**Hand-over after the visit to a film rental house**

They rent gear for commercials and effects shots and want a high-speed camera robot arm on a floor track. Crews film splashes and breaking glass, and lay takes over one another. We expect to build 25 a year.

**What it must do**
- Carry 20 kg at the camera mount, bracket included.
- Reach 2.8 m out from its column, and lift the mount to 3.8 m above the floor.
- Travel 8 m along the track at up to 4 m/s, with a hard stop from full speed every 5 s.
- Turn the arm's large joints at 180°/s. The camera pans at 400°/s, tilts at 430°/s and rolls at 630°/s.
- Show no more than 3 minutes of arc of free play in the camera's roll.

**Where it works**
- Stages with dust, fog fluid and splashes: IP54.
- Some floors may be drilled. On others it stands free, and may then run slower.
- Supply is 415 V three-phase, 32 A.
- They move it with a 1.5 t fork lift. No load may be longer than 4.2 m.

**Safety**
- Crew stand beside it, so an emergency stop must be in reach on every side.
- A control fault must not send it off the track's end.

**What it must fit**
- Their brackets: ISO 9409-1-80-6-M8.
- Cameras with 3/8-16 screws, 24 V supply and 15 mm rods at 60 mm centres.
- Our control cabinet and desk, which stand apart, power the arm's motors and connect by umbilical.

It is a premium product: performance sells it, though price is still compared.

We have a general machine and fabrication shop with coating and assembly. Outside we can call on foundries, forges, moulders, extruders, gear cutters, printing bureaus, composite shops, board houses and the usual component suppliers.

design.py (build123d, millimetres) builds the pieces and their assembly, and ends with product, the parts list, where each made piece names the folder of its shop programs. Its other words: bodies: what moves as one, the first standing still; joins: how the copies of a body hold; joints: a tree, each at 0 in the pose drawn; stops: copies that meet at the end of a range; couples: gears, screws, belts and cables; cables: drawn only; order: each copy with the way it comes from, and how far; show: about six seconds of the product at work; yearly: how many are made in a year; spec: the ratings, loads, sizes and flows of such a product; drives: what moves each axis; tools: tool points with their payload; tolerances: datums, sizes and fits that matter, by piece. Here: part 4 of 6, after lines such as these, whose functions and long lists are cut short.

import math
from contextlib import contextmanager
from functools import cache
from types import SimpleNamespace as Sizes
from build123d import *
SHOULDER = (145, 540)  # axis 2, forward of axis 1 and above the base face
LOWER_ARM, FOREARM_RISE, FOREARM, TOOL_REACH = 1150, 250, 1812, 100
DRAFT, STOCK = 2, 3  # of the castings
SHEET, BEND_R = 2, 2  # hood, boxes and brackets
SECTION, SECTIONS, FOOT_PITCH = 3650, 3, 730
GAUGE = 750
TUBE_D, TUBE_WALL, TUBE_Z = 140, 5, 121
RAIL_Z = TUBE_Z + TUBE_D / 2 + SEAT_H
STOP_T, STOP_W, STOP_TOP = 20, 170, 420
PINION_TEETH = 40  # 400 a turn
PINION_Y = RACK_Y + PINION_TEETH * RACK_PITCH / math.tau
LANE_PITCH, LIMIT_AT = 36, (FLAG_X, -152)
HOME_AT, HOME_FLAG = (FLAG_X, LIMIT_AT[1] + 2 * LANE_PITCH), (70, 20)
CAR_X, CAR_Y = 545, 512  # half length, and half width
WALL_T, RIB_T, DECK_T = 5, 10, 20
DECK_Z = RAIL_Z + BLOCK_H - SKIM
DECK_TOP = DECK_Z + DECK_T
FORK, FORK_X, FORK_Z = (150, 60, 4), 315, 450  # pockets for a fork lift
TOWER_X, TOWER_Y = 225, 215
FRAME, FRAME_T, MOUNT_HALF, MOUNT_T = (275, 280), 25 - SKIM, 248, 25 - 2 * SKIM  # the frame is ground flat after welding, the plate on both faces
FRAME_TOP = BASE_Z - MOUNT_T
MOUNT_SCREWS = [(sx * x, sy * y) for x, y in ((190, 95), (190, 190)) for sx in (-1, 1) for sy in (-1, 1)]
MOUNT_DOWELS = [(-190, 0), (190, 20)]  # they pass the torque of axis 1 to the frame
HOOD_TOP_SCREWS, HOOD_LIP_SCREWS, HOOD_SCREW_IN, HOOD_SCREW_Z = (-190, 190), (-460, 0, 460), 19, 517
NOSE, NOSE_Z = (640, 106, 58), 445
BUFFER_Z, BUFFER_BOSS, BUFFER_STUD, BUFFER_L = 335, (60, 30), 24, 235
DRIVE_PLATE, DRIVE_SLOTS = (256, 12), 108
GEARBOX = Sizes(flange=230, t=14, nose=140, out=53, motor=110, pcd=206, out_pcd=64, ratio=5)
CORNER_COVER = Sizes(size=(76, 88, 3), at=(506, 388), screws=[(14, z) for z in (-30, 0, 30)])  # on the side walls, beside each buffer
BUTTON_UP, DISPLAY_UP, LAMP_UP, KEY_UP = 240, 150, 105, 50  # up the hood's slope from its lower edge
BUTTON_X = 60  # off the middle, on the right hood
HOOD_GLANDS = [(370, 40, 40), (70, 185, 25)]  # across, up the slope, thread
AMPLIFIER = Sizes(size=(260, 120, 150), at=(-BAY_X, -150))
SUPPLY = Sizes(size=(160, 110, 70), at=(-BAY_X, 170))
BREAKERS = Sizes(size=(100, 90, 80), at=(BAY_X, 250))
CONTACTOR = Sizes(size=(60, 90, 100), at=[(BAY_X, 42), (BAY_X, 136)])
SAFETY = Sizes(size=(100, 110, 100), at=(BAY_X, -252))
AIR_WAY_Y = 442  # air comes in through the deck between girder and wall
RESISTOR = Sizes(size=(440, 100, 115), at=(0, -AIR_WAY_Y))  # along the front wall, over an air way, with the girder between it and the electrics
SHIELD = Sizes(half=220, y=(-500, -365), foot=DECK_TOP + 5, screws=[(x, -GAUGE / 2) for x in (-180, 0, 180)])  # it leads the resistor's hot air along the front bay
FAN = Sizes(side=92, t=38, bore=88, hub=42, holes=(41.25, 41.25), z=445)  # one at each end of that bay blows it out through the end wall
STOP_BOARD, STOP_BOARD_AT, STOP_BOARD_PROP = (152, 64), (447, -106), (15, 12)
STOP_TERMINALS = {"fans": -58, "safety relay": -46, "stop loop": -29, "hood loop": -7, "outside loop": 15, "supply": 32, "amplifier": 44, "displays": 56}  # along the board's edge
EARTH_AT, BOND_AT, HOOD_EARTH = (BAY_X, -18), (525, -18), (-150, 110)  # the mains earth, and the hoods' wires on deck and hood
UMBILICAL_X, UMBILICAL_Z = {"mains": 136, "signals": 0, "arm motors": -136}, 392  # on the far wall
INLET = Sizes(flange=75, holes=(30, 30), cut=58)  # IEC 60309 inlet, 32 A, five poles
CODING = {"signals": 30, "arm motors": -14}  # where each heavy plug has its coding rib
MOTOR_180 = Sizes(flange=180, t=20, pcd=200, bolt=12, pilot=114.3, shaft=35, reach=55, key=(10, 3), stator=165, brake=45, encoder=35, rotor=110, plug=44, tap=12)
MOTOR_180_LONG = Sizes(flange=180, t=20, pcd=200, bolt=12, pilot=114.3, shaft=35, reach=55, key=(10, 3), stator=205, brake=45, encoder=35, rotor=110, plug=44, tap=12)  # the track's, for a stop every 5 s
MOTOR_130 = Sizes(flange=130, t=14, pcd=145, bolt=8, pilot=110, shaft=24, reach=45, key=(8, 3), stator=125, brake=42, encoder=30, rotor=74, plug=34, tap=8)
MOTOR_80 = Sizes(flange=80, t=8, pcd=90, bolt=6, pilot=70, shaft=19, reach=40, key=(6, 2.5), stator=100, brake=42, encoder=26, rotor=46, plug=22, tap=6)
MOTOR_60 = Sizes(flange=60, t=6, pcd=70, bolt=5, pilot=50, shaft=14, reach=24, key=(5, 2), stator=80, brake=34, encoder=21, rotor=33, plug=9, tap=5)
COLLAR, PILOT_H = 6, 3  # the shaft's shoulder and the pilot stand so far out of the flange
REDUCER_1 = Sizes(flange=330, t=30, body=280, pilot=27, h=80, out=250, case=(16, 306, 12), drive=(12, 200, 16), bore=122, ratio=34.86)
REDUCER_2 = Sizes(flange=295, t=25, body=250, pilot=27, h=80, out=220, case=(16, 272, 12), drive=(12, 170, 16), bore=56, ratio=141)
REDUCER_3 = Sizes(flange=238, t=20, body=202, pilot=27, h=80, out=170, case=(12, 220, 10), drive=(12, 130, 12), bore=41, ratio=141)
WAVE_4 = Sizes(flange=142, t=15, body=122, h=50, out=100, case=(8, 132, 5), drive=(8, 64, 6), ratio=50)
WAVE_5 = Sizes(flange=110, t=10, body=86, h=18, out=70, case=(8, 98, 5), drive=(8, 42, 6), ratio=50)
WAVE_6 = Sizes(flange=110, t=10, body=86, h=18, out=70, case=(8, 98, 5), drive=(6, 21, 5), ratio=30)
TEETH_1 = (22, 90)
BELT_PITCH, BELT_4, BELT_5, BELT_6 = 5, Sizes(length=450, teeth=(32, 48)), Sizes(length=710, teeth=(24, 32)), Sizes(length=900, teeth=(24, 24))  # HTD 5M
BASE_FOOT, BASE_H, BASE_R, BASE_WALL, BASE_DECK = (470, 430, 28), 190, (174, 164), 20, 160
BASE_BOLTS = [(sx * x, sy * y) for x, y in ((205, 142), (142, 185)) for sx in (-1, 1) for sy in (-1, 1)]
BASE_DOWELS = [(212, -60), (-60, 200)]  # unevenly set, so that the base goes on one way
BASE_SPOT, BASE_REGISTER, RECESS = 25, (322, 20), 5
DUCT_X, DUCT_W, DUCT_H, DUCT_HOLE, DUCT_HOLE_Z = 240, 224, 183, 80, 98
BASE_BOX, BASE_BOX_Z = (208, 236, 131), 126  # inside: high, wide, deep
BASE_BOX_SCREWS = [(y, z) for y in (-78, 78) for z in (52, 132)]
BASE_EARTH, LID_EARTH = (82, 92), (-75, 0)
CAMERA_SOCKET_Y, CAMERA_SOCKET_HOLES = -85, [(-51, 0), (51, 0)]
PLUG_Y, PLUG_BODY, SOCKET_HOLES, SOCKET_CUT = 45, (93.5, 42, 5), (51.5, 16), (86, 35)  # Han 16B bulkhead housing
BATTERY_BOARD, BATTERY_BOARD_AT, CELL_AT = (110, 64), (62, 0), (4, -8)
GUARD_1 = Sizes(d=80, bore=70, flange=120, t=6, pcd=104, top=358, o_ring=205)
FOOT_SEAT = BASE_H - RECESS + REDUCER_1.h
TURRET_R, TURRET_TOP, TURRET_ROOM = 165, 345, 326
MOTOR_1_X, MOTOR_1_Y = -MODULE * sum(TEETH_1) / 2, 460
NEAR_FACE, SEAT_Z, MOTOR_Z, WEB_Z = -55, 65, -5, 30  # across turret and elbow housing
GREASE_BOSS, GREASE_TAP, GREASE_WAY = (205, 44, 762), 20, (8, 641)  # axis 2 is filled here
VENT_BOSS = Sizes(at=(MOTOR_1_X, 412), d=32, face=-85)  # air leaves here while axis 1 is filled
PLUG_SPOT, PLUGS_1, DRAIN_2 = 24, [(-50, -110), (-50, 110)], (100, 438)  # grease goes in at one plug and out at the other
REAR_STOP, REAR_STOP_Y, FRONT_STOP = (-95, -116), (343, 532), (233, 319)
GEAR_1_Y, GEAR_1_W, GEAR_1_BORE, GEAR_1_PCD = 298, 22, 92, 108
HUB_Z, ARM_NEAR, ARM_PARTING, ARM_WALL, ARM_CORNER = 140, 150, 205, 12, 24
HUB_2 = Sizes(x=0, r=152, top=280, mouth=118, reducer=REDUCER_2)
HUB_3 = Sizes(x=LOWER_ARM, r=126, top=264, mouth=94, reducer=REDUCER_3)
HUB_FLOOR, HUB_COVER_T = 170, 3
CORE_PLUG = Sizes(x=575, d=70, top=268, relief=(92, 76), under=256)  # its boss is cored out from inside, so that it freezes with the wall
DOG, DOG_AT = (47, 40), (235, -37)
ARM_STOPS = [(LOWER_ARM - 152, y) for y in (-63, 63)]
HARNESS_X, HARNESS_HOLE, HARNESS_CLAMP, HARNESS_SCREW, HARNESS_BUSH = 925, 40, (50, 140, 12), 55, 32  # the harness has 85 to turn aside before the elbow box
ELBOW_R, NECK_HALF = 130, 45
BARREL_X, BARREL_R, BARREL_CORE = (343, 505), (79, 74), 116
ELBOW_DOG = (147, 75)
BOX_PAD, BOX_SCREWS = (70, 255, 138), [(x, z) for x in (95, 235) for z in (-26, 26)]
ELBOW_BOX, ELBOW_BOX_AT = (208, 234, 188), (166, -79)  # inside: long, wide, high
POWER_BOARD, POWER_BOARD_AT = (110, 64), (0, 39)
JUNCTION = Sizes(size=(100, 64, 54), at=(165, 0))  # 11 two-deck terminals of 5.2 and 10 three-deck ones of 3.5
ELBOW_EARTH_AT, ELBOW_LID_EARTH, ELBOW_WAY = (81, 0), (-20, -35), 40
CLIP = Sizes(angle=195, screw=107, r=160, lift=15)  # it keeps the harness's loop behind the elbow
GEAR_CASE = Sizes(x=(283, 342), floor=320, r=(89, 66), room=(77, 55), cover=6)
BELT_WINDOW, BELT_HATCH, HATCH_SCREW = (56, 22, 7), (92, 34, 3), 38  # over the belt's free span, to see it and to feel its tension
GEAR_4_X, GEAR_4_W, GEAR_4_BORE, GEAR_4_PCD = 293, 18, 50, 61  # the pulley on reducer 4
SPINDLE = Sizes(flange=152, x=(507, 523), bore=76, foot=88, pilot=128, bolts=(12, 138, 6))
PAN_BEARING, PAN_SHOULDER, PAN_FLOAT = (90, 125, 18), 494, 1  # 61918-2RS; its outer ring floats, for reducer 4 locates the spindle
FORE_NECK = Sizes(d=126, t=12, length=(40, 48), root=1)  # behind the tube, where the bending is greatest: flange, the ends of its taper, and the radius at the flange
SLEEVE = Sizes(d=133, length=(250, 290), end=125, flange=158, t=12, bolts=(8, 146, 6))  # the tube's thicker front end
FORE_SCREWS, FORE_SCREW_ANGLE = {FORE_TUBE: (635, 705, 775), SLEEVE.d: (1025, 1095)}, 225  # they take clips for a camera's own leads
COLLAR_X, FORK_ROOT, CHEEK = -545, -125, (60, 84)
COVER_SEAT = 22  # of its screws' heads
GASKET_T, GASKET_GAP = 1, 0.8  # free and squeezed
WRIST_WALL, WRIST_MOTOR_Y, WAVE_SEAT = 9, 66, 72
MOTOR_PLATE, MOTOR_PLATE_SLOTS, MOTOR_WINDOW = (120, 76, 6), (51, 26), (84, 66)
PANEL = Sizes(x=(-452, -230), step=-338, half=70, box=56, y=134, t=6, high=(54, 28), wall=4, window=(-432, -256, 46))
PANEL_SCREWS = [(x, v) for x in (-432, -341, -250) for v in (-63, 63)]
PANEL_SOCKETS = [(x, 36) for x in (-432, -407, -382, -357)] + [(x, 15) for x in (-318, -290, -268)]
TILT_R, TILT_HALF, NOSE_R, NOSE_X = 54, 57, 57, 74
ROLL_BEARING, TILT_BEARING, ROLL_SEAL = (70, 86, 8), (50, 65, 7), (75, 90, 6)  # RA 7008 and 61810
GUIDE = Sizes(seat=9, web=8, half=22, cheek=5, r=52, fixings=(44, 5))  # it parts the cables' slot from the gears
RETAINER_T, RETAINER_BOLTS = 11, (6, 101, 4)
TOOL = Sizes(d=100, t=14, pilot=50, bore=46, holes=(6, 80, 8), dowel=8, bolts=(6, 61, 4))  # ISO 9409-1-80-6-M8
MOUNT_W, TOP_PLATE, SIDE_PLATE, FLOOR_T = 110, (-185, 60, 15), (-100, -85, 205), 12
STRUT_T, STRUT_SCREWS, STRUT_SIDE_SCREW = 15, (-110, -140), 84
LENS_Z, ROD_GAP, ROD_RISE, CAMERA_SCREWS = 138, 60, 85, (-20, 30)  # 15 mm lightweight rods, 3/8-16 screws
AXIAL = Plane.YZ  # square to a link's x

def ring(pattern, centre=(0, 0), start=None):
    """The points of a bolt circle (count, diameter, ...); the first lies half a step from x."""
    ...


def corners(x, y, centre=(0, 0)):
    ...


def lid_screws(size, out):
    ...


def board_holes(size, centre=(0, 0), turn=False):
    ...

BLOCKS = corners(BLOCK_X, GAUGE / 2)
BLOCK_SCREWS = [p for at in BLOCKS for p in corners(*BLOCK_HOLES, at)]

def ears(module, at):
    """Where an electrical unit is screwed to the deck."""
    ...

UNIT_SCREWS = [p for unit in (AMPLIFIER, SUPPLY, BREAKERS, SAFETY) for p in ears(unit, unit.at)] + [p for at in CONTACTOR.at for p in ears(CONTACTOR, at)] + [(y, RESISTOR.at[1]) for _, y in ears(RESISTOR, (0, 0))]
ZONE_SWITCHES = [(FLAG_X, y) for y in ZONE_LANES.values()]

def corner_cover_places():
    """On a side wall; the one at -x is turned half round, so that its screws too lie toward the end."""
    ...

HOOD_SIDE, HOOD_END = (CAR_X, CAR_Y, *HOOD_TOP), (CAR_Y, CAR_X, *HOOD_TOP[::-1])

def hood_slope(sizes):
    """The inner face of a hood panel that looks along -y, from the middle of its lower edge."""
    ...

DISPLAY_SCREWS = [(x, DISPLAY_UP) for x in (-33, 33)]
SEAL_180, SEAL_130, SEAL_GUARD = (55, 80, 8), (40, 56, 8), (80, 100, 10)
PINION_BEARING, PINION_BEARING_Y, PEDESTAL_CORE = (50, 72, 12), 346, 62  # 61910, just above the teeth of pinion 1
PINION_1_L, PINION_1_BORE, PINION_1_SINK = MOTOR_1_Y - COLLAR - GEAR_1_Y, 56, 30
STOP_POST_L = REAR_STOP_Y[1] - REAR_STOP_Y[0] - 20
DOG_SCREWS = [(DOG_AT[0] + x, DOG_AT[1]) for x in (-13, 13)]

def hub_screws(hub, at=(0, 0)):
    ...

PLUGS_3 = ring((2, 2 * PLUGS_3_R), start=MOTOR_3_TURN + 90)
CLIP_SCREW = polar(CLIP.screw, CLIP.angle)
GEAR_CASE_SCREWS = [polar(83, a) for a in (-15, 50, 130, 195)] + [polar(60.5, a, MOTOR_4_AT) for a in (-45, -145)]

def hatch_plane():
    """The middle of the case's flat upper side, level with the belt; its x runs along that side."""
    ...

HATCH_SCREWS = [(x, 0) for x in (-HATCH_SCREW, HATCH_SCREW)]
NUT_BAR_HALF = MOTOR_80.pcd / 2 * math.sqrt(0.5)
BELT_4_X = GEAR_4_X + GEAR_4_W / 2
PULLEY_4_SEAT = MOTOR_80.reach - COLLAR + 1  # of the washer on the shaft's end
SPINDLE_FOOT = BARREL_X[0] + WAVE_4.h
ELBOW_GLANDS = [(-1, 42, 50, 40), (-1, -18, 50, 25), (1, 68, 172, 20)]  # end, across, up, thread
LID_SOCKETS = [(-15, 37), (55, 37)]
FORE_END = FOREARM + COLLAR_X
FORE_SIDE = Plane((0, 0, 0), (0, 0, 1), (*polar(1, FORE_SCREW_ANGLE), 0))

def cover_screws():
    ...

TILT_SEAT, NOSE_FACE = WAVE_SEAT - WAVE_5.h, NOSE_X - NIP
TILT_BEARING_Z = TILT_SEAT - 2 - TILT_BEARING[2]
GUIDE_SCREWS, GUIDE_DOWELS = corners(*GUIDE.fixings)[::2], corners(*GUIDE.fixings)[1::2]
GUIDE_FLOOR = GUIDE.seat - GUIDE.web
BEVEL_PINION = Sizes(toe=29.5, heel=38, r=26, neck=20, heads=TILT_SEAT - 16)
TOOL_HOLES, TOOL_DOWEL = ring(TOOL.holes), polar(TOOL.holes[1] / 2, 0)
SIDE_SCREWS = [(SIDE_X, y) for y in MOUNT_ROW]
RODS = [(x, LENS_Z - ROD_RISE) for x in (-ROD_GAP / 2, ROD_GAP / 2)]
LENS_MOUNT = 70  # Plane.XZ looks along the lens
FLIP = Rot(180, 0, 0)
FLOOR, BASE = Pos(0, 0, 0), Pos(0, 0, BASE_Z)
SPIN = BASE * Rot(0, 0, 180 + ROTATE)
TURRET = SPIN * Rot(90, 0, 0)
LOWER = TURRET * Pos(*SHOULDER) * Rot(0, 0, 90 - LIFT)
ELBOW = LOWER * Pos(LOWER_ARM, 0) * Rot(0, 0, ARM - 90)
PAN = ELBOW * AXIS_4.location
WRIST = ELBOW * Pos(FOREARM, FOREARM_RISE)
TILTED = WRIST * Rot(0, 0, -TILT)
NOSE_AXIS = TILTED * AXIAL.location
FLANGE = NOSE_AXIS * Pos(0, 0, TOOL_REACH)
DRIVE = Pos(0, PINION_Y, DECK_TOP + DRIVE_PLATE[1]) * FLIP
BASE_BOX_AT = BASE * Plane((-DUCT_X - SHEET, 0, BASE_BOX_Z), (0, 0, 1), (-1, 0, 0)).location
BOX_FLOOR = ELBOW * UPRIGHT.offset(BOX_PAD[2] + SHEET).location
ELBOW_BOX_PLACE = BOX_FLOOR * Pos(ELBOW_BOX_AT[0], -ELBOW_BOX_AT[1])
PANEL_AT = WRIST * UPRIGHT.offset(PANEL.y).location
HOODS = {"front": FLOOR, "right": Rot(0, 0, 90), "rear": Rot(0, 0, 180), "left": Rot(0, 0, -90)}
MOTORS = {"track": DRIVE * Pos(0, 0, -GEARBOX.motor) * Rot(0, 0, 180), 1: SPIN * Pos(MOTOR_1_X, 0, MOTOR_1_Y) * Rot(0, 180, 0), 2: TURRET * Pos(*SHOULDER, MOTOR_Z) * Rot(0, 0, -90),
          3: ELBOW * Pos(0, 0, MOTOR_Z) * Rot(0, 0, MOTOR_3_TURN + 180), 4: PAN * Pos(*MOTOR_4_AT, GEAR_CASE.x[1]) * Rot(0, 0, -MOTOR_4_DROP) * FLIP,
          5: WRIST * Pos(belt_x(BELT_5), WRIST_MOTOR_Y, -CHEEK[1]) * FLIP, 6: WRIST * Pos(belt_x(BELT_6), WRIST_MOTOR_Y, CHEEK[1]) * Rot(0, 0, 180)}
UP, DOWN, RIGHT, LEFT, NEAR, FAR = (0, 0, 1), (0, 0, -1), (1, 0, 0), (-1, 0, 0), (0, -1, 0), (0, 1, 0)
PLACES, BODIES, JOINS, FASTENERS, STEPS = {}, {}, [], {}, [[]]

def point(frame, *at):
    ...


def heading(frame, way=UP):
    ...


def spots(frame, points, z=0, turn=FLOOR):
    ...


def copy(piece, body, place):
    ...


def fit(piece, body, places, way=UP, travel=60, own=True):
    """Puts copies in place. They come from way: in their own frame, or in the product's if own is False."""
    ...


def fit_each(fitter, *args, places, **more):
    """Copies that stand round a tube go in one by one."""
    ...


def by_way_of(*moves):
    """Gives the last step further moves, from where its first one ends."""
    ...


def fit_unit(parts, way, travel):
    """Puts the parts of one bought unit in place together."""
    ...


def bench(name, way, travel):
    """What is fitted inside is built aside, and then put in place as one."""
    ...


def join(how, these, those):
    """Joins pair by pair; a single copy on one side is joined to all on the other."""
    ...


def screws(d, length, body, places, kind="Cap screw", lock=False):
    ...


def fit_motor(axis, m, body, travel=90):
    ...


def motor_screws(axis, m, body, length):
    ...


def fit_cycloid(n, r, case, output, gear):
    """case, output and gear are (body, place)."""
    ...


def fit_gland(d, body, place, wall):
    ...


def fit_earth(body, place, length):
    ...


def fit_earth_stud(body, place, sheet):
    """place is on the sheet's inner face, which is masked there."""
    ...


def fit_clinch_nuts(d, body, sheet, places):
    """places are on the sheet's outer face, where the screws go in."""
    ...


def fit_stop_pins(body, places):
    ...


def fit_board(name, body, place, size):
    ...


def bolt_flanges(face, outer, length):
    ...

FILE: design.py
def build_carriage():
    car, turns, half_turns = "carriage", [FLOOR, Rot(0, 0, 180)], [Rot(0, 0, 90), Rot(0, 0, -90)]
    stand = lambda turned_by, out, z=0: [t * Plane.XZ.offset(out).location * Pos(0, z) for t in turned_by]
    with bench("carriage", RIGHT, SECTIONS * SECTION / 2 + 900):
        deck = fit("Deck", car, Pos(0, 0, DECK_Z))
        bulkheads = fit("Bulkhead", car, stand(half_turns, TOWER_X, DECK_TOP), UP, 450, False)
        sides = fit("Tower side", car, stand(turns, TOWER_Y, DECK_TOP), UP, 450, False)
        girders = fit("Girder", car, stand(turns, GAUGE / 2 - RIB_T / 2, DECK_TOP), travel=200)
        tubes = fit("Fork tube", car, [Plane.XZ.location * Pos(x, FORK_Z + FORK[1] / 2) for x in (-FORK_X, FORK_X)], UP, 300, False)
        frame = fit("Top frame", car, Pos(0, 0, FRAME_TOP - FRAME_T))
        join("weld", bulkheads + sides + girders, deck)
        join("weld", bulkheads + sides, frame)
        for bulkhead in bulkheads:
            join("weld", sides + girders, [bulkhead])
        for tube in tubes:
            join("weld", girders, [tube])
        ends = fit("End wall", car, stand(half_turns[:1], CAR_X - WALL_T)) + fit("End wall", car, stand(half_turns[:1], -CAR_X), DOWN)
        join("weld", ends, deck)
        for end, place in zip(ends, stand(half_turns, CAR_X)):
            join("weld", girders, [end])
            join("weld", fit("Buffer boss", car, spots(place, [(y, BUFFER_Z) for y in (-GAUGE / 2, GAUGE / 2)])), [end])
            join("weld", fit("Nose box", car, place * Pos(0, NOSE_Z, NOSE[2]) * FLIP, DOWN), [end])
        for wall, turn in zip(("Front wall", "Rear wall"), turns):
            place = stand([turn], CAR_Y - WALL_T)
            plate, skirt = fit(wall, car, place), fit("Skirt", car, place)
            join("weld", ends + tubes, plate)
            join("weld", skirt, deck)
            for hand in ("Right", "Left"):
                bracket = fit(hand + " corner bracket", car, turn * Pos(0, -CAR_Y, 0), NEAR)
                join("weld", plate + skirt, bracket)
        fit("Guide block", car, spots(FLOOR, BLOCKS, RAIL_Z), DOWN, 200)
        screws(10, 35, car, spots(FLOOR, BLOCK_SCREWS, DECK_TOP))
        fit("Buffer", car, [p for place in stand(half_turns, CAR_X + BUFFER_BOSS[1]) for p in spots(place, [(y, BUFFER_Z) for y in (-GAUGE / 2, GAUGE / 2)])], travel=40)
        for piece, at in (("Zone switch", ZONE_SWITCHES[1]), ("Limit switch", LIMIT_AT), ("Zone switch", ZONE_SWITCHES[0]), ("Home switch", HOME_AT)):
            fit(piece, car, Pos(*at, DECK_TOP), travel=90)
            by_way_of((0, 30 - at[1], 0), (0, 0, 480))
        fit("Track amplifier", car, Pos(*AMPLIFIER.at, DECK_TOP) * Rot(0, 0, 180), travel=300)
        fit("Power supply", car, Pos(*SUPPLY.at, DECK_TOP) * Rot(0, 0, 180), travel=300)
        fit("Breakers", car, Pos(*BREAKERS.at, DECK_TOP), travel=300)
        fit("Safety relay", car, Pos(*SAFETY.at, DECK_TOP), travel=300)
        fit("Braking resistor", car, Pos(*RESISTOR.at, DECK_TOP) * Rot(0, 0, -90), travel=300)
        fit("Contactor", car, spots(FLOOR, CONTACTOR.at, DECK_TOP), travel=300)
        screws(6, 12, car, spots(FLOOR, UNIT_SCREWS, DECK_TOP + 3), lock=True)
        fit("Heat shield", car, FLOOR, travel=300)
        screws(5, 10, car, spots(FLOOR, SHIELD.screws, FORK_Z + SHEET), "Button screw")
        fit("Fan", car, list(FANS.values()), UP, 120, False)
        screws(4, 12, car, [p for fan in FANS.values() for p in spots(fan, corners(*FAN.holes), -WALL_T, FLIP)], "Button screw")
        covers = [wall * place for wall in stand(turns, CAR_Y) for place in corner_cover_places()]
        fit("Corner cover", car, covers, travel=20)
        screws(5, 8, car, [p for cover in covers for p in spots(cover, CORNER_COVER.screws, CORNER_COVER.size[2])], "Button screw", lock=True)
        for place in (Pos(*EARTH_AT, DECK_TOP), *[turn * Pos(*BOND_AT, DECK_TOP) for turn in turns]):
            fit_earth(car, place, 12)
        fit("Standoff", car, spots(FLOOR, board_holes(STOP_BOARD, STOP_BOARD_AT, turn=True), DECK_TOP), travel=15)
        fit_board("Stop board", car, STOP_BOARD_PLACE, STOP_BOARD)
        fit("Mains inlet", car, UMBILICAL["mains"], travel=30)
        fit("Socket housing", car, UMBILICAL["signals"], travel=30)
        fit("Motor socket", car, UMBILICAL["arm motors"], travel=30)
        screws(4, 10, car, spots(UMBILICAL["mains"], corners(*INLET.holes), 6) + [p for name in CODING for p in spots(UMBILICAL[name], corners(*SOCKET_HOLES), 5)])
    for turn in turns:
        face = turn * AXIAL.offset(SECTIONS * SECTION / 2).location
        fit("End stop", "track", spots(face, [(y, TUBE_Z) for y in (-GAUGE / 2, GAUGE / 2)]))
        bolt_flanges(face, STOP_T, 50)
    fit("Drive plate", car, Pos(0, PINION_Y, DECK_TOP), travel=480)
    with bench("track gearbox", UP, 560):
        output = DRIVE * Rot(0, 0, 180 / PINION_TEETH)
        fit_unit([("Gearbox case", car, DRIVE), ("Gearbox output", "track pinion", output), ("Gearbox sun", "rotor track", DRIVE * Rot(0, 0, 180))], UP, 100)
        fit("Track pinion", "track pinion", output * Pos(0, 0, GEARBOX.out))
        screws(10, 40, "track pinion", spots(output, ring((6, GEARBOX.out_pcd)), GEARBOX.out + 24), lock=True)
    screws(10, 25, car, spots(DRIVE, ring((4, GEARBOX.pcd), start=0), -GEARBOX.t, FLIP))
    fit("Washer M12", car, spots(DRIVE, corners(DRIVE_SLOTS, DRIVE_SLOTS), 0, FLIP), travel=20)
    screws(12, 30, car, spots(DRIVE, corners(DRIVE_SLOTS, DRIVE_SLOTS), -2.5, FLIP), lock=True)
    fit_motor("track", MOTOR_180_LONG, car, 400)
    motor_screws("track", MOTOR_180_LONG, car, 40)
    fit("Mounting plate", car, Pos(0, 0, FRAME_TOP))
    join("press", fit("Dowel 12x40", car, spots(BASE, MOUNT_DOWELS, -41)), ["Top frame-1"])
    screws(12, 30, car, spots(BASE, MOUNT_SCREWS, -13), lock=True)
    join("press", fit("Dowel 12x30", car, spots(BASE, BASE_DOWELS, -17)), ["Mounting plate-1"])
    for side, turn in HOODS.items():
        sizes = HOOD_SIDE if side in ("front", "rear") else HOOD_END
        with bench(side + " hood", heading(hood_face(side)), 120):
            hood = fit({"left": "Left hood", "right": "Right hood"}.get(side, "Side hood"), car, turn)
            button = hood_face(side) * Pos(BUTTON_X * (side == "right"), BUTTON_UP)
            fit_earth_stud(car, hood_earth(side), hood)
            fit("Legend disc", car, button, travel=10)
            fit("Stop button", car, button * Pos(0, 0, 1.5), travel=30)
            fit("Contact block", car, button * Pos(0, 0, -SHEET) * FLIP, travel=30)
            if side == "right":
                fit("Reset lamp", car, hood_face(side) * Pos(BUTTON_X, LAMP_UP), travel=30)
                fit("Key switch", car, hood_face(side) * Pos(BUTTON_X, KEY_UP), travel=30)
                fit("Reset block", car, spots(hood_face(side), [(BUTTON_X, up) for up in (LAMP_UP, KEY_UP)], -SHEET, FLIP), travel=30)
            elif side == "left":
                for x, y, d in HOOD_GLANDS:
                    fit_gland(d, car, hood_face(side) * Pos(x, y), SHEET)
            else:
                fit_clinch_nuts(3, car, hood, spots(hood_face(side), DISPLAY_SCREWS))
                fit("Display", car, hood_face(side) * Pos(0, DISPLAY_UP), travel=30)
                screws(3, 10, car, spots(hood_face(side), DISPLAY_SCREWS, 6), "Button screw")
        screws(5, 10, car, spots(turn, [(x, HOOD_SCREW_IN - sizes[3]) for x in HOOD_TOP_SCREWS], FRAME_TOP + SHEET), "Button screw")
        screws(5, 10, car, spots(turn * Plane.XZ.offset(sizes[1] + SHEET).location, [(x, HOOD_SCREW_Z) for x in HOOD_LIP_SCREWS]), "Button screw")


def hood_face(side):
    return HOODS[side] * hood_slope(HOOD_SIDE if side in ("front", "rear") else HOOD_END).offset(SHEET).location


def hood_earth(side):
    return hood_face(side) * Pos(*HOOD_EARTH, -SHEET) * FLIP * Rot(0, 0, 180)


FANS = {end: Plane((end * (CAR_X - WALL_T), -AIR_WAY_Y, FAN.z), FAR, (-end, 0, 0)).location for end in (-1, 1)}
STOP_BOARD_PLACE = Pos(*STOP_BOARD_AT, DECK_TOP + 10) * Rot(0, 0, 90)
BATTERY_BOARD_PLACE = BASE_BOX_AT * Pos(*BATTERY_BOARD_AT, 10) * Rot(0, 0, 90)
BASE_EARTH_PLACE = BASE_BOX_AT * Pos(BASE_EARTH[1] - BASE_BOX_Z, BASE_EARTH[0]) * Rot(0, 0, 90)
LID_EARTH_PLACE = BASE_BOX_AT * Pos(*LID_EARTH, BASE_BOX[2]) * FLIP * Rot(0, 0, 90)
ELBOW_EARTH_PLACE = BOX_FLOOR * Pos(*ELBOW_EARTH_AT) * Rot(0, 0, -90)
ELBOW_LID_EARTH_PLACE = ELBOW_BOX_PLACE * Pos(*ELBOW_LID_EARTH, ELBOW_BOX[2]) * FLIP
CLIP_PLACE = ELBOW * Pos(*CLIP_SCREW, NEAR_FACE) * Rot(0, 0, CLIP.angle) * FLIP
POWER_BOARD_PLACE = ELBOW_BOX_PLACE * Pos(*POWER_BOARD_AT, 10) * Rot(0, 0, 180)
JUNCTION_PLACE = BOX_FLOOR * Pos(*JUNCTION.at) * Rot(0, 0, -90)
UMBILICAL = {name: Rot(0, 0, 180) * Plane.XZ.offset(CAR_Y).location * Pos(-x, UMBILICAL_Z) for name, x in UMBILICAL_X.items()}
BASE_PLUGS = spots(BASE_BOX_AT, [(0, y) for y in (-PLUG_Y, PLUG_Y)], BASE_BOX[2] + SHEET)
CAMERA_SOCKET = BASE_BOX_AT * Plane((BASE_BOX[0] / 2 + SHEET, CAMERA_SOCKET_Y, BASE_BOX[2] / 2), (0, 0, 1), (1, 0, 0)).location
ELBOW_GLAND_PLACES = [ELBOW_BOX_PLACE * Pos(end * (ELBOW_BOX[0] / 2 + SHEET), y, up) * Rot(0, end * 90, 0) for end, y, up, _ in ELBOW_GLANDS]


def lid_screw_places(frame, size, out=2 * SHEET):
    return [frame * Pos(*p) * Rot(-math.copysign(90, p[1]), 0, 0) for p in lid_screws(size, out)]


def build_base_and_turret():
    car, seat = "carriage", Pos(0, 0, FOOT_SEAT) * FLIP
    with bench("base and turret", UP, 200):
        turret = fit("Turret", "turret", TURRET)
        join("press", fit("Guard seal", "turret", SPIN * Pos(0, 0, TURRET_ROOM + STOCK + SEAL_GUARD[2]) * FLIP, travel=100), turret)
        bearing = fit_bearing("Pinion bearing", "rotor 1", "turret", SPIN * Pos(MOTOR_1_X, 0, PINION_BEARING_Y), UP)
        join("press", bearing[1:], turret)
        join("press", fit("Motor seal 55", "turret", [MOTORS[n] * Pos(0, 0, 6) for n in (1, 2)], DOWN, 80), turret)  # lips toward the grease
        with bench("reducer 1", DOWN, 100):
            gear = SPIN * Rot(0, 0, 180 / TEETH_1[1])
            fit_cycloid(1, REDUCER_1, ("turret", SPIN * seat), (car, BASE * seat), ("centre gear", gear * seat))
            fit("Centre gear", "centre gear", gear * Pos(0, 0, GEAR_1_Y))
            screws(6, 25, "centre gear", spots(gear, ring((6, GEAR_1_PCD)), GEAR_1_Y + GEAR_1_W - 8), lock=True)
        screws(12, 50, "turret", spots(SPIN * seat, ring(REDUCER_1.case), REDUCER_1.t))
        fit("Base", car, BASE, DOWN)
        screws(16, 50, car, spots(BASE, ring(REDUCER_1.drive), BASE_DECK, FLIP))
        with bench("guard tube", DOWN, 380):
            fit("Guard tube 1", car, BASE * Pos(0, 0, BASE_DECK))
            fit("Guard O-ring", car, BASE * Pos(0, 0, GUARD_1.o_ring), travel=160)
        screws(5, 16, car, spots(BASE, ring((4, GUARD_1.pcd)), BASE_DECK - GUARD_1.t, FLIP))
    screws(20, 45, car, spots(BASE, BASE_BOLTS, BASE_SPOT), lock=True)  # 20 of thread in the plate, and 4 clear of the frame under it
    with bench("connector box", LEFT, 60):
        box = fit("Base box", car, BASE_BOX_AT)
        join("press", fit("Clinch standoff", car, spots(BATTERY_BOARD_PLACE, board_holes(BATTERY_BOARD), -10 - SHEET), DOWN, 20), box)
        fit_clinch_nuts(4, car, box, lid_screw_places(BASE_BOX_AT, BASE_BOX, SHEET) + spots(CAMERA_SOCKET, CAMERA_SOCKET_HOLES))
        fit("Camera socket", car, CAMERA_SOCKET)
        screws(4, 10, car, spots(CAMERA_SOCKET, CAMERA_SOCKET_HOLES, 4))
    screws(8, 16, car, spots(BASE_BOX_AT, [(z - BASE_BOX_Z, y) for y, z in BASE_BOX_SCREWS]), lock=True)
    join("press", fit("Base grommet", car, BASE_BOX_AT * Pos(DUCT_HOLE_Z - BASE_BOX_Z, 0), travel=20), box)
    fit_earth(car, BASE_EARTH_PLACE, 16)
    fit_board("Battery board", car, BATTERY_BOARD_PLACE, BATTERY_BOARD)
    with bench("connector lid", LEFT, 60):
        lid = fit("Base lid", car, BASE_BOX_AT)
        fit_clinch_nuts(4, car, lid, [p for at in BASE_PLUGS for p in spots(at, corners(*SOCKET_HOLES))])
        fit_earth_stud(car, LID_EARTH_PLACE, lid)
        for place, parts in zip(BASE_PLUGS, (("Socket housing", "Plug hood"), ("Motor socket", "Motor plug hood"))):
            fit_unit([(part, car, place) for part in parts], LEFT, 30)
        screws(4, 10, car, [p for at in BASE_PLUGS for p in spots(at, corners(*SOCKET_HOLES), 5)])
    screws(4, 8, car, lid_screw_places(BASE_BOX_AT, BASE_BOX), "Button screw")
    with bench("motor 1", UP, 200):
        fit_motor(1, MOTOR_180, "turret")
        fit("Pinion 1", "rotor 1", MOTORS[1] * Pos(0, 0, COLLAR))
        screws(12, 100, "rotor 1", [MOTORS[1] * Pos(0, 0, COLLAR + PINION_1_L - PINION_1_SINK)], lock=True)
    motor_screws(1, MOTOR_180, "turret", 40)
    fit("Grease plug", "turret", [SPIN * Pos(GREASE_BOSS[0], 0, GREASE_BOSS[2]), TURRET * Pos(*DRAIN_2, MOTOR_Z) * FLIP, TURRET * Pos(*VENT_BOSS.at, VENT_BOSS.face) * FLIP, *spots(SPIN, PLUGS_1, REAR_STOP_Y[0])], travel=20)
    fit("Stop post", "turret", SPIN * Pos(*REAR_STOP, REAR_STOP_Y[0]), travel=40)
    fit("Stop pad", "turret", SPIN * Pos(*REAR_STOP, REAR_STOP_Y[0] + STOP_POST_L), travel=20)
    stop = TURRET * Pos(*FRONT_STOP, SEAT_Z)
    pin = fit("Lift stop pin", "turret", stop, travel=45)
    join("press", fit("Lift stop sleeve", "turret", stop * Pos(0, 0, 17.5)), pin)


def build_lower_arm():
    case, arm = TURRET * Pos(*SHOULDER, SEAT_Z), "lower arm"
    with bench("reducer 2", heading(TURRET), 100):
        fit_cycloid(2, REDUCER_2, ("turret", case), (arm, LOWER * Pos(0, 0, SEAT_Z)), ("rotor 2", MOTORS[2] * Pos(0, 0, SEAT_Z - MOTOR_Z)))
    screws(12, 45, "turret", spots(case, ring(REDUCER_2.case), REDUCER_2.t))
    fit_motor(2, MOTOR_180, "turret")
    motor_screws(2, MOTOR_180, "turret", 40)
    with bench("lower arm", heading(LOWER), 150):
        casting = fit("Lower arm", arm, LOWER)
        join("press", fit("Core plug", arm, LOWER * Pos(CORE_PLUG.x, 0, CORE_PLUG.top), travel=20), casting)
        inner = LOWER * Pos(0, 0, HUB_Z)
        fit("Stop dog", arm, inner * Pos(*DOG_AT) * FLIP)
        screws(12, 45, arm, spots(inner, DOG_SCREWS, 13 - DOG[1], FLIP))
        fit_stop_pins(arm, spots(inner, ARM_STOPS, 0, FLIP))
        clamp = fit("Harness clamp", arm, inner * Pos(HARNESS_X, 0) * FLIP)
        join("press", fit("Harness grommet", arm, inner * Pos(HARNESS_X, 0, -HARNESS_CLAMP[2]) * FLIP, travel=30), clamp)
        screws(6, 25, arm, spots(inner, [(HARNESS_X, y) for y in (-HARNESS_SCREW, HARNESS_SCREW)], -HARNESS_CLAMP[2], FLIP))
    screws(16, 50, arm, spots(LOWER, ring(REDUCER_2.drive), HUB_FLOOR))
    with bench("shoulder cover", heading(LOWER), 40):
        fit("Shoulder cover", arm, LOWER * Pos(0, 0, HUB_2.top))
        fit_gland(40, arm, LOWER * Pos(0, 0, HUB_2.top + HUB_COVER_T), HUB_COVER_T)
    screws(5, 10, arm, spots(LOWER, hub_screws(HUB_2), HUB_2.top + HUB_COVER_T), "Button screw")


def fit_bearing(name, inner, outer, place, way):
    return fit_unit([(name + " inner ring", inner, place), (name + " outer ring", outer, place)], heading(place, way), 140)


def build_elbow():
    case, seat, along = ELBOW * Pos(0, 0, SEAT_Z), PAN * Pos(0, 0, BARREL_X[0]), lambda x: PAN * Pos(0, 0, x)
    with bench("elbow", heading(ELBOW, DOWN), 150):
        housing = fit("Elbow housing", "elbow", ELBOW)
        join("press", fit("Motor seal 40", "elbow", MOTORS[3] * Pos(0, 0, 6), DOWN, 80), housing)
        with bench("reducer 3", heading(ELBOW), 100):
            fit_cycloid(3, REDUCER_3, ("elbow", case), ("lower arm", LOWER * Pos(LOWER_ARM, 0, SEAT_Z)), ("rotor 3", MOTORS[3] * Pos(0, 0, SEAT_Z - MOTOR_Z)))
        screws(10, 35, "elbow", spots(case, ring(REDUCER_3.case), REDUCER_3.t))
        fit("Grease plug", "elbow", spots(ELBOW, PLUGS_3, MOTOR_Z, FLIP), travel=20)
        fit_motor(3, MOTOR_130, "elbow", 120)
        motor_screws(3, MOTOR_130, "elbow", 25)
        fit_stop_pins("elbow", [case * Pos(*ELBOW_DOG)])
        fit("Harness clip", "elbow", CLIP_PLACE)
        screws(6, 12, "elbow", [CLIP_PLACE * Pos(0, 0, 2)], lock=True)
        fit_unit([("Reducer 4 case", "elbow", seat), ("Reducer 4 output", "forearm", seat), ("Reducer 4 wave generator", "wheel 4", seat), ("Reducer 4 seal", "forearm", along(SPINDLE_FOOT - 1) * FLIP)], heading(PAN, DOWN), 80)
        fit("Gear case", "elbow", PAN, DOWN)
        screws(5, 35, "elbow", spots(PAN, ring(WAVE_4.case), GEAR_CASE.floor, FLIP))
        with bench("spindle", heading(PAN), 140):
            spindle = fit("Spindle", "forearm", PAN)
            inner, outer = fit_bearing("Pan bearing", "forearm", "elbow", along(PAN_SHOULDER - PAN_BEARING[2]), DOWN)
        join("press", [inner], spindle)
        screws(6, 20, "forearm", spots(PAN, ring(WAVE_4.drive), SPINDLE_FOOT + 10), lock=True)
        fit_motor(4, MOTOR_80, "elbow")
        motor_screws(4, MOTOR_80, "elbow", 40)
        fit("Nut bar", "elbow", spots(MOTORS[4], [(0, y) for y in (-NUT_BAR_HALF, NUT_BAR_HALF)], GEAR_CASE.x[1] - GEAR_CASE.floor), travel=15)
        fit("Motor pulley", "rotor 4", MOTORS[4] * Pos(0, 0, COLLAR))
        fit("Shaft washer 6", "rotor 4", MOTORS[4] * Pos(0, 0, COLLAR + PULLEY_4_SEAT), travel=20)
        screws(6, 16, "rotor 4", [MOTORS[4] * Pos(0, 0, COLLAR + PULLEY_4_SEAT + 2)], "Button screw", lock=True)
        fit("Reducer pulley", "wheel 4", along(GEAR_4_X), DOWN)
        screws(5, 25, "wheel 4", spots(PAN, ring((6, GEAR_4_PCD)), GEAR_4_X, FLIP), lock=True)
        STEPS[-1].append({"put": [copy("Belt 4", "elbow", along(BELT_4_X))], "in_place": "wound"})
        outside = GEAR_CASE.x[0] - GEAR_CASE.cover
        cover = fit("Gear cover", "elbow", along(outside), DOWN, 20)
        screws(4, 12, "elbow", spots(PAN, GEAR_CASE_SCREWS, outside, FLIP), "Button screw")
        join("press", fit("Guard tube 4", "elbow", along(outside), DOWN, 150), cover)
        hatch = PAN * hatch_plane().location
        fit("Belt hatch", "elbow", hatch, travel=20)
        screws(4, 12, "elbow", spots(hatch, HATCH_SCREWS, BELT_HATCH[2]), "Button screw")
        with bench("elbow box", heading(ELBOW_BOX_PLACE), 220):
            box = fit("Elbow box", "elbow", ELBOW_BOX_PLACE)
            join("weld", fit("Gland plate", "elbow", ELBOW_BOX_PLACE * AXIAL.offset(-ELBOW_BOX[0] / 2 - SHEET).location, DOWN, 20), box)
            join("press", fit("Clinch standoff", "elbow", spots(POWER_BOARD_PLACE, board_holes(POWER_BOARD), -10 - SHEET), DOWN, 20), box)
            fit_clinch_nuts(4, "elbow", box, lid_screw_places(ELBOW_BOX_PLACE, ELBOW_BOX, SHEET))
            join("press", fit("Elbow grommet", "elbow", along(ELBOW_BOX_AT[0] + ELBOW_BOX[0] / 2) * FLIP, travel=20), box)
            for place, (*_, d) in zip(ELBOW_GLAND_PLACES, ELBOW_GLANDS):
                fit_gland(d, "elbow", place, SHEET)
                by_way_of(Vector(heading(ELBOW_BOX_PLACE)) * 200)
        screws(8, 16, "elbow", spots(BOX_FLOOR, BOX_SCREWS), lock=True)
        fit_earth("elbow", ELBOW_EARTH_PLACE, 16)
        fit("Junction block", "elbow", JUNCTION_PLACE, travel=200)
        screws(6, 16, "elbow", spots(JUNCTION_PLACE, ears(JUNCTION, (0, 0)), 3), lock=True)
        fit_board("Power board", "elbow", POWER_BOARD_PLACE, POWER_BOARD)
        with bench("elbow lid", heading(ELBOW_BOX_PLACE), 40):
            fit_earth_stud("elbow", ELBOW_LID_EARTH_PLACE, fit("Elbow lid", "elbow", ELBOW_BOX_PLACE))
            fit("Round socket", "elbow", spots(ELBOW_BOX_PLACE, LID_SOCKETS, ELBOW_BOX[2] + SHEET), travel=20)
            fit("Socket nut", "elbow", spots(ELBOW_BOX_PLACE, LID_SOCKETS, ELBOW_BOX[2], FLIP), travel=15)
        screws(4, 8, "elbow", lid_screw_places(ELBOW_BOX_PLACE, ELBOW_BOX), "Button screw")
    screws(12, 45, "lower arm", spots(LOWER, ring(REDUCER_3.drive, (LOWER_ARM, 0)), HUB_FLOOR))
    fit("Elbow cover", "lower arm", LOWER * Pos(LOWER_ARM, 0, HUB_3.top), travel=20)
    screws(5, 10, "lower arm", spots(LOWER, hub_screws(HUB_3, (LOWER_ARM, 0)), HUB_3.top + HUB_COVER_T), "Button screw")


def build_wrist_drive(axis, belt, inward):
    """Motor, pulleys and belt of axis 5 or 6; inward is the place of its reducer."""
    with bench(f"motor {axis}", heading(MOTORS[axis]), 160):
        fit("Motor plate", "forearm", MOTORS[axis])
        fit_motor(axis, MOTOR_60, "forearm", 40)
        motor_screws(axis, MOTOR_60, "forearm", 12)
    fit("Washer M5", "forearm", spots(MOTORS[axis], corners(*MOTOR_PLATE_SLOTS), MOTOR_PLATE[2]), travel=10)
    screws(5, 16, "forearm", spots(MOTORS[axis], corners(*MOTOR_PLATE_SLOTS), MOTOR_PLATE[2] + 1), lock=True)
    hubs = [MOTORS[axis] * Pos(0, 0, COLLAR), inward * FLIP * Pos(0, 0, CHEEK[1] + COLLAR - WAVE_SEAT)]
    for count, body, hub in zip(belt.teeth, (f"rotor {axis}", f"pulley {axis}"), hubs):
        fit(f"Pulley {count}", body, hub, travel=30)
        fit("Shaft washer 5", body, hub * Pos(0, 0, 18.5), travel=10)
        screws(5, 12, body, [hub * Pos(0, 0, 20)], "Button screw", lock=True)
    STEPS[-1].append({"put": [copy(f"Belt {axis}", "forearm", WRIST * Pos(0, 0, (CHEEK[1] + COLLAR + 12.5) * (-1 if axis == 5 else 1)))], "in_place": "wound"})

def build_forearm():
    sleeve, seats = PAN * Pos(0, 0, FORE_END) * FLIP, {5: Pos(0, 0, -WAVE_SEAT), 6: Pos(0, 0, WAVE_SEAT) * FLIP}
    fit("Forearm", "forearm", PAN, travel=40)
    fit_each(screws, 6, 25, "forearm", places=spots(PAN, ring(SPINDLE.bolts), SPINDLE.x[1] + FORE_NECK.t))
    screws(5, 8, "forearm", [PAN * FORE_SIDE.location * Pos(x, 0, d / 2) for d, row in FORE_SCREWS.items() for x in row], "Button screw", lock=True)
    with bench("wrist", heading(PAN), 40):
        fit("Wrist housing", "forearm", WRIST)
        body = fit("Tilt body", "wrist", TILTED, heading(PAN), 140, False)
        fit_unit([("Reducer 5 case", "forearm", WRIST * seats[5]), ("Reducer 5 output", "wrist", TILTED * seats[5]), ("Reducer 5 wave generator", "pulley 5", WRIST * seats[5])], heading(WRIST, DOWN), 60)
        screws(5, 20, "forearm", spots(WRIST * seats[5], ring(WAVE_5.case), -WAVE_5.t, FLIP))
        screws(6, 20, "wrist", spots(TILTED, ring(WAVE_5.drive), 10 - TILT_SEAT), lock=True)
        join("press", fit("Dowel 4x14", "wrist", spots(NOSE_AXIS, GUIDE_DOWELS, GUIDE.seat - 7), DOWN, 70), body)
        with bench("cable guide", heading(NOSE_AXIS, DOWN), 130):
            guide = fit("Cable guide", "wrist", TILTED)
            guard = fit("Guard tube 6", "wrist", NOSE_AXIS, travel=20)
        join("press", guard, guide)
        screws(4, 16, "wrist", spots(NOSE_AXIS, GUIDE_SCREWS, GUIDE_FLOOR, FLIP), "Button screw", lock=True)
        with bench("reducer 6", heading(WRIST), 80):
            fit_unit([("Reducer 6 case", "forearm", WRIST * seats[6]), ("Reducer 6 output", "bevel pinion", TILTED * seats[6]), ("Reducer 6 wave generator", "pulley 6", WRIST * seats[6])], heading(WRIST), 60)
            fit("Bevel shim", "bevel pinion", TILTED * Pos(0, 0, TILT_SEAT), DOWN)
            with bench("bevel pinion", heading(TILTED, DOWN), 40):
                pinion = fit("Bevel pinion", "bevel pinion", TILTED)
                join("press", fit_bearing("Tilt bearing", "bevel pinion", "wrist", TILTED * Pos(0, 0, TILT_BEARING_Z), UP)[:1], pinion)
            screws(5, 25, "bevel pinion", spots(TILTED, ring(WAVE_6.drive), BEVEL_PINION.heads, FLIP), lock=True)
        screws(5, 20, "forearm", spots(WRIST * seats[6], ring(WAVE_6.case), -WAVE_6.t, FLIP))
        with bench("bevel wheel", heading(NOSE_AXIS), 80):
            wheel = fit("Bevel wheel", "flange", NOSE_AXIS)
            join("press", fit("Wheel seal", "flange", NOSE_AXIS * Pos(0, 0, NOSE_X - 4) * FLIP, DOWN, 20), wheel)
            fit_bearing("Roll bearing", "flange", "wrist", NOSE_AXIS * Pos(0, 0, NOSE_X - ROLL_BEARING[2]), UP)
        retainer = fit("Bearing retainer", "wrist", NOSE_AXIS * Pos(0, 0, NOSE_X))
        screws(4, 16, "wrist", spots(NOSE_AXIS, ring(RETAINER_BOLTS), NOSE_X + RETAINER_T - 5), lock=True)
        join("press", fit("Roll seal", "wrist", NOSE_AXIS * Pos(0, 0, NOSE_X + RETAINER_T - 1) * FLIP, DOWN, 20), retainer)
        join("glue", fit_unit([("Slip ring case", "wrist", NOSE_AXIS), ("Slip ring rotor", "flange", NOSE_AXIS)], heading(NOSE_AXIS), 70)[:1], guard)  # retaining compound
        flange = fit("Tool flange", "flange", FLANGE)
        screws(4, 25, "flange", spots(FLANGE, ring(TOOL.bolts, start=0), -9), lock=True)
        join("press", fit("Dowel 8x20", "flange", FLANGE * Pos(*TOOL_DOWEL, -8), travel=20), flange)
        for axis, belt, cover, side in ((5, BELT_5, "Left cover", -1), (6, BELT_6, "Right cover", 1)):
            build_wrist_drive(axis, belt, WRIST * seats[axis])
            fit("Cover gasket", "forearm", WRIST * Pos(0, 0, side * (CHEEK[1] + GASKET_GAP / 2) - GASKET_T / 2), (0, 0, side), 50)
            fit(cover, "forearm", WRIST * Pos(0, 0, side * (CHEEK[1] + GASKET_GAP)), (0, 0, side), 50)
            screws(4, 30, "forearm", spots(WRIST, cover_screws(), side * (CHEEK[1] + GASKET_GAP + COVER_SEAT), FLIP if side < 0 else FLOOR))
        fit("Connector panel", "forearm", PANEL_AT)
        screws(5, 16, "forearm", spots(PANEL_AT, PANEL_SCREWS, PANEL.t))
        fit("Round socket", "forearm", spots(PANEL_AT * Plane.XZ.location, PANEL_SOCKETS, -PANEL.box, FLIP), travel=20)
    fit_each(screws, 6, 25, "forearm", places=spots(sleeve, ring(SLEEVE.bolts), SLEEVE.t))


def build_camera():
    body, optics, bottom = "flange", FLANGE * Plane.XZ.location, SIDE_PLATE[2]
    with bench("camera bracket", heading(FLANGE), 40):
        plate = fit("Camera top plate", body, FLANGE)
        grommet = fit("Flange grommet", body, FLANGE * Pos(0, 0, -5) * FLIP, travel=20)
        join("press", plate + ["Slip ring rotor-1"], grommet)  # the rubber turns the rotor without straining it
        fit("Camera side plate", body, FLANGE)
        screws(8, 30, body, spots(FLANGE, SIDE_SCREWS, 0, FLIP))
        fit("Camera strut", body, FLANGE, LEFT)
        screws(6, 25, body, spots(FLANGE, [(x, 0) for x in STRUT_SCREWS], 0, FLIP))
        screws(6, 20, body, spots(FLANGE * AXIAL.location, [(0, STRUT_SIDE_SCREW)], SIDE_PLATE[1] - 7))
    screws(8, 16, body, spots(FLANGE, TOOL_HOLES, TOP_PLATE[2] - 8.5), lock=True)
    fit("Camera floor plate", body, FLANGE * Pos(0, 0, bottom))
    screws(8, 30, body, spots(FLANGE, SIDE_SCREWS, bottom + FLOOR_T))
    camera = fit("Camera", body, FLANGE, RIGHT, 160)
    fit("Camera screw", body, spots(FLANGE, [(0, y) for y in CAMERA_SCREWS], bottom + FLOOR_T), travel=30)
    rods = fit("Lens rod", body, spots(optics, RODS, LENS_MOUNT - 42), travel=50)
    join("clamp", rods, camera)
    aim = lambda x: Rot(0, 0, math.degrees(math.atan2(ROD_RISE, -x)))
    motors = [optics * Pos(*at, LENS_MOUNT + out) * aim(at[0]) for at, out in zip(RODS, (37, 77))]
    join("clamp", fit("Lens motor", body, motors, heading(optics), 150, False), rods)
    join("clamp", fit("Lens", body, optics * Pos(0, LENS_Z, LENS_MOUNT), travel=150), camera)  # the PL mount's locking ring


def placed(piece, shape):
    return [place * shape for place in PLACES[piece]]


# ================================================================ Cables
def via(body, frame, *points, bend=0):
    """Corners of a cable's way; bend is their radius where it hangs free."""
    return [(body, Vector(point(frame, *p)), bend) for p in points]


def cable(d, *runs, sweep=3.4, finish="black rubber"):
    """A cable through the corners of its runs, bent at each to sweep diameters, or as wide as there is room."""
    bodies, at, bends = zip(*[corner for run in runs for corner in run])
    ways = [(b - a).normalized() for a, b in zip(at, at[1:])]
    back = [0, *[max(r, sweep * d) * math.tan(math.radians(a.get_angle(b)) / 2) for a, b, r in zip(ways, ways[1:], bends[1:])], 0]
    room = [min(1, (b - a).length / max(s + t, 1e-6)) for a, b, s, t in zip(at, at[1:], back, back[1:])]
    marks = [(bodies[0], at[0], ways[0])]
    for k in range(1, len(at) - 1):
        t = back[k] * min(room[k - 1], room[k])
        marks += [(bodies[k], at[k] - ways[k - 1] * t, ways[k - 1]), (bodies[k], at[k] + ways[k] * t, ways[k])]
    marks.append((bodies[-1], at[-1], ways[-1]))
    marks = [m for m, after in zip(marks, marks[1:]) if (after[1] - m[1]).length > 2] + marks[-1:]
    return {"d": d, "finish": finish, "through": [[body, [round(v, 1) for v in p], [round(v, 3) for v in way]] for body, p, way in marks]}


def power_plug(axis, m, body, lead):
    face, z = m.flange / 2 - 2 + m.plug, 0.19 * m.flange - m.stator
    return via(body, MOTORS[axis], (face + lead, 0, z), (face, 0, z))


def encoder_plug(axis, m, body, lead):
    face, z = min(m.flange * 0.25, 32) + m.plug / 2 + 6, -m.stator - m.brake - m.encoder / 2
    return via(body, MOTORS[axis], (face + lead, 0, z), (face, 0, z))


def terminal(body, place, size, x, lead, side=0):
    """Into a screw terminal at a board's edge."""
    return via(body, place, (x + side, size[1] / 2 + lead, 6), (x + side, size[1] / 2 - 1, 6))


def carriage_cables():
    car = "carriage"
    inside = lambda *points: via(car, FLOOR, *points)
    hanging = lambda *points: via(car, FLOOR, *points, bend=150)
    inlet = lambda name, x, z, y: inside(*[(UMBILICAL_X[name] + x, v, UMBILICAL_Z + z) for v in (CAR_Y - 16, y)])
    strip = lambda unit, at, y, lead, way=1: inside(*[(at[0] + way * (unit.size[1] / 2 + out), y, DECK_TOP + unit.size[2] - 6) for out in (lead, 0)])
    amplifier, supply = (lambda y, lead, u=u: strip(u, u.at, y, lead) for u in (AMPLIFIER, SUPPLY))
    breaker, safety = (lambda y, lead, u=u: strip(u, u.at, y, lead, -1) for u in (BREAKERS, SAFETY))
    resistor = lambda x, lead: inside(*[(x, RESISTOR.at[1] + RESISTOR.size[1] / 2 + out, DECK_TOP + RESISTOR.size[2] - 6) for out in (lead, 0)])
    fan = lambda end: via(car, FANS[end], *[(FAN.side / 2 - 12, end * (FAN.side / 2 - 8), FAN.t + out) for out in (62, 0)])
    above = lambda unit, at, y, lead: inside(*[(at[0] + 10 - unit.size[1] / 2, y, DECK_TOP + unit.size[2] + out) for out in (lead, 0)])
    bond = lambda turn, *points: via(car, turn, *[(BOND_AT[0] - x, BOND_AT[1], DECK_TOP + z) for x, z in ((28, 4), (45, 4), (45, 250))], *points)
    lug = lambda side: via(car, hood_earth(side), (-100, 0, 45), (-60, 0, 4), (-28, 0, 4))
    contactor = lambda k, y, lead: strip(CONTACTOR, CONTACTOR.at[k], y, lead, -1)
    board = lambda name, lead, side=0: terminal(car, STOP_BOARD_PLACE, STOP_BOARD, STOP_TERMINALS[name], lead, side)
    behind = lambda side, x, up, deep: via(car, hood_face(side), (x, up, -deep - 24), (x, up, -deep))
    button = lambda side, x: behind(side, x + BUTTON_X * (side == "right"), BUTTON_UP, SHEET + 48)
    gland = lambda k, *z: via(car, hood_face("left") * Pos(*HOOD_GLANDS[k][:2]), *[(0, 0, v) for v in z])
    plug = lambda k, lead: via(car, BASE_PLUGS[k], (0, 0, 130 + lead), (0, 0, 60))
    return [
        cable(14, inlet("mains", 0, 0, 310), inside((270, 310, 392)), breaker(284, 60)),
        cable(14, breaker(240, 60)[::-1], contactor(1, 148, 60)),
        cable(14, contactor(1, 134, 50)[::-1], contactor(0, 46, 50)),
        cable(14, contactor(0, 28, 85)[::-1], inside((300, -45, 410), (-260, -45, 410)), amplifier(-40, 60)),
        cable(9, breaker(262, 70)[::-1], inside((290, 290, 360), (-290, 290, 360), (-310, 230, 345)), supply(200, 60)),
        cable(9, amplifier(-250, 60)[::-1], inside((-290, -300, 388)), resistor(-60, 92)),
        cable(5, resistor(60, 72)[::-1], inside((255, -320, 380), (300, -300, 436), (300, 52, 436)), above(CONTACTOR, CONTACTOR.at[0], 52, 57)),  # its cut-out
        cable(4, above(CONTACTOR, CONTACTOR.at[0], 66, 24)[::-1], above(CONTACTOR, CONTACTOR.at[1], 112, 24)),  # the coils' common return
        cable(4, board("fans", 20, 2.6)[::-1], inside((395, -161, 335), (450, -175, 395), (440, -330, 400)), fan(1)),
        cable(4, board("fans", 20, -2.6)[::-1], inside((392, -170, 322), (365, -190, 335), (300, -268, 345), (262, -305, 414), (-400, -305, 414), (-440, -340, 400)), fan(-1)),
        cable(5, inlet("mains", 24, 8, 280), inside((300, 280, 410), (300, 0, 350), (360, EARTH_AT[1], DECK_TOP + 4), (EARTH_AT[0] - 28, EARTH_AT[1], DECK_TOP + 4)), finish="green plastic"),  # earth
        cable(14, amplifier(-66, 205)[::-1], power_plug("track", MOTOR_180_LONG, car, 65)),
        cable(7, amplifier(-86, 255)[::-1], inside((-145, -86, 668)), encoder_plug("track", MOTOR_180_LONG, car, 85)),
        cable(6, via(car, Pos(*HOME_AT, DECK_TOP), (0, 0, 26), (0, 0, 130)), inside((-260, -104, 423)), amplifier(-104, 40)),
        cable(7, inlet("signals", -26, -6, 330), inside((-26, 270, 372), (-200, 270, 372), (-345, 272, 374), (-345, -200, 374), (-345, -200, 423)), amplifier(-200, 30)),  # network
        cable(6, supply(120, 110)[::-1], inside((-295, -98, 372), (290, -98, 372)), board("supply", 60)),
        cable(5, board("amplifier", 100)[::-1], inside((260, -72, 380), (-270, -72, 380), (-300, -130, 423)), amplifier(-130, 40)),
        cable(5, board("safety relay", 32)[::-1], inside((378, -236, 320)), safety(-236, 27)),
        cable(6, board("stop loop", 46)[::-1], inside((366, -246, 310)), safety(-246, 39)),
        *[cable(5, safety(y, lead)[::-1], inside((405 - lead, to - 30, 380)), contactor(k, to, 40)) for k, y, lead, to in ((0, -214, 48, 18), (1, -221, 58, 118))],
        cable(6, safety(-290, 60)[::-1], inside((270, -282, 402), (-290, -282, 402)), amplifier(-225, 60)),  # quick stop, safe speed and safe torque off
        *[cable(5, via(car, Pos(*at, DECK_TOP), (0, 0, 26), (0, 0, up)), inside((170, -124, DECK_TOP + up), (290, -124, DECK_TOP + up)), safety(y, 100)) for at, up, y in zip((*ZONE_SWITCHES, LIMIT_AT), (124, 148, 136), (-266, -283, -275))],
        cable(6, safety(-256, 80)[::-1], inside((320, -120, 345), (270, -20, 350), (270, 272, 378)), inlet("signals", 26, -6, 272)[::-1]),  # the cabinet's enable and the desk's reset
        cable(6, board("outside loop", 150)[::-1], inside((256, -20, 330), (256, 200, 340), (262, 296, 372)), inlet("signals", 13, -8, 296)[::-1]),
        cable(6, board("hood loop", 22, -4)[::-1], inside((400, -134, 560), (330, 20, 580)), button("right", -8)),
        cable(6, button("right", 8)[::-1], inside((250, 68, 580), (170, 68, 580), (170, 195, 580), (-8, 195, 580), (-8, 250, 580)), button("rear", 8)),
        cable(6, button("rear", -8)[::-1], inside((8, 250, 592), (8, 195, 592), (-190, 195, 592), (-190, 8, 592), (-250, 8, 592)), button("left", -8)),
        cable(6, button("left", 8)[::-1], inside((-250, -8, 592), (-190, -8, 592), (-190, -180, 592), (-8, -180, 592), (-8, -250, 592)), button("front", -8)),
        cable(6, button("front", 8)[::-1], inside((8, -250, 580), (8, -180, 580), (190, -180, 580), (190, -90, 560), (410, -100, 540), (402, -106, 400)), board("hood loop", 24, 4)),
        cable(6, safety(-228, 26)[::-1], inside((385, -190, 415), (404, -75, 430), (416, 60, 480)), behind("right", BUTTON_X - 8, LAMP_UP, SHEET + 48)),
        cable(5, board("displays", 20)[::-1], inside((395, -51, 420), (400, 75, 470)), behind("right", BUTTON_X + 8, LAMP_UP, SHEET + 48)),  # the button's lamp
        cable(5, above(SAFETY, SAFETY.at, -216, 55)[::-1], inside((440, 0, 440)), behind("right", BUTTON_X, KEY_UP, SHEET + 48)),  # the key
        *[cable(5, board("displays", 50, 2.6 * s)[::-1], inside((340, s * 290, 404), (0, s * 290, 404), (0, s * 366, 540)), behind(side, 0, DISPLAY_UP, 24)) for side, s in (("front", -1), ("rear", 1))],
        *[cable(4, bond(HOODS[side], *way), lug(to), finish="green plastic") for side, end in (("front", "right"), ("rear", "left")) for to, way in ((end, ()), (side, ((470, -400, 545), (40, -400, 545))))],  # earth
        # the arm's two trunks leave by the hood and loop to the base
        cable(26, inlet("arm motors", 0, 0, 296), inside((-455, 296, 392), (-455, 0, 474), (-455, -200, 474)), gland(0, -105, 85), hanging((-668, -215, 640), (-684, -50, 745)), plug(1, 135), sweep=3.8),
        cable(14, inlet("signals", 0, 2, 196), inside((-170, 186, 392), (-170, -126, 392), (-170, -126, 570), (-290, -70, 570)), gland(1, -65, 40), hanging((-520, -60, 715)), inside((-600, -50, 800)), plug(0, 70), sweep=4),
    ]


LOOP_R = ELBOW_R + 40  # of the harness, where it winds round axis 3
# The loop stands out beside motor 3: it is 700 long from the grommet to the clip, of which the arm takes 610 at 206 degrees and 500 at -80
LOOP_LEAD, LOOP = -105, [(LOOP_R + 8, 145, -190), (LOOP_R, 100, -160)]  # where it turns aside; then radius, angle and depth
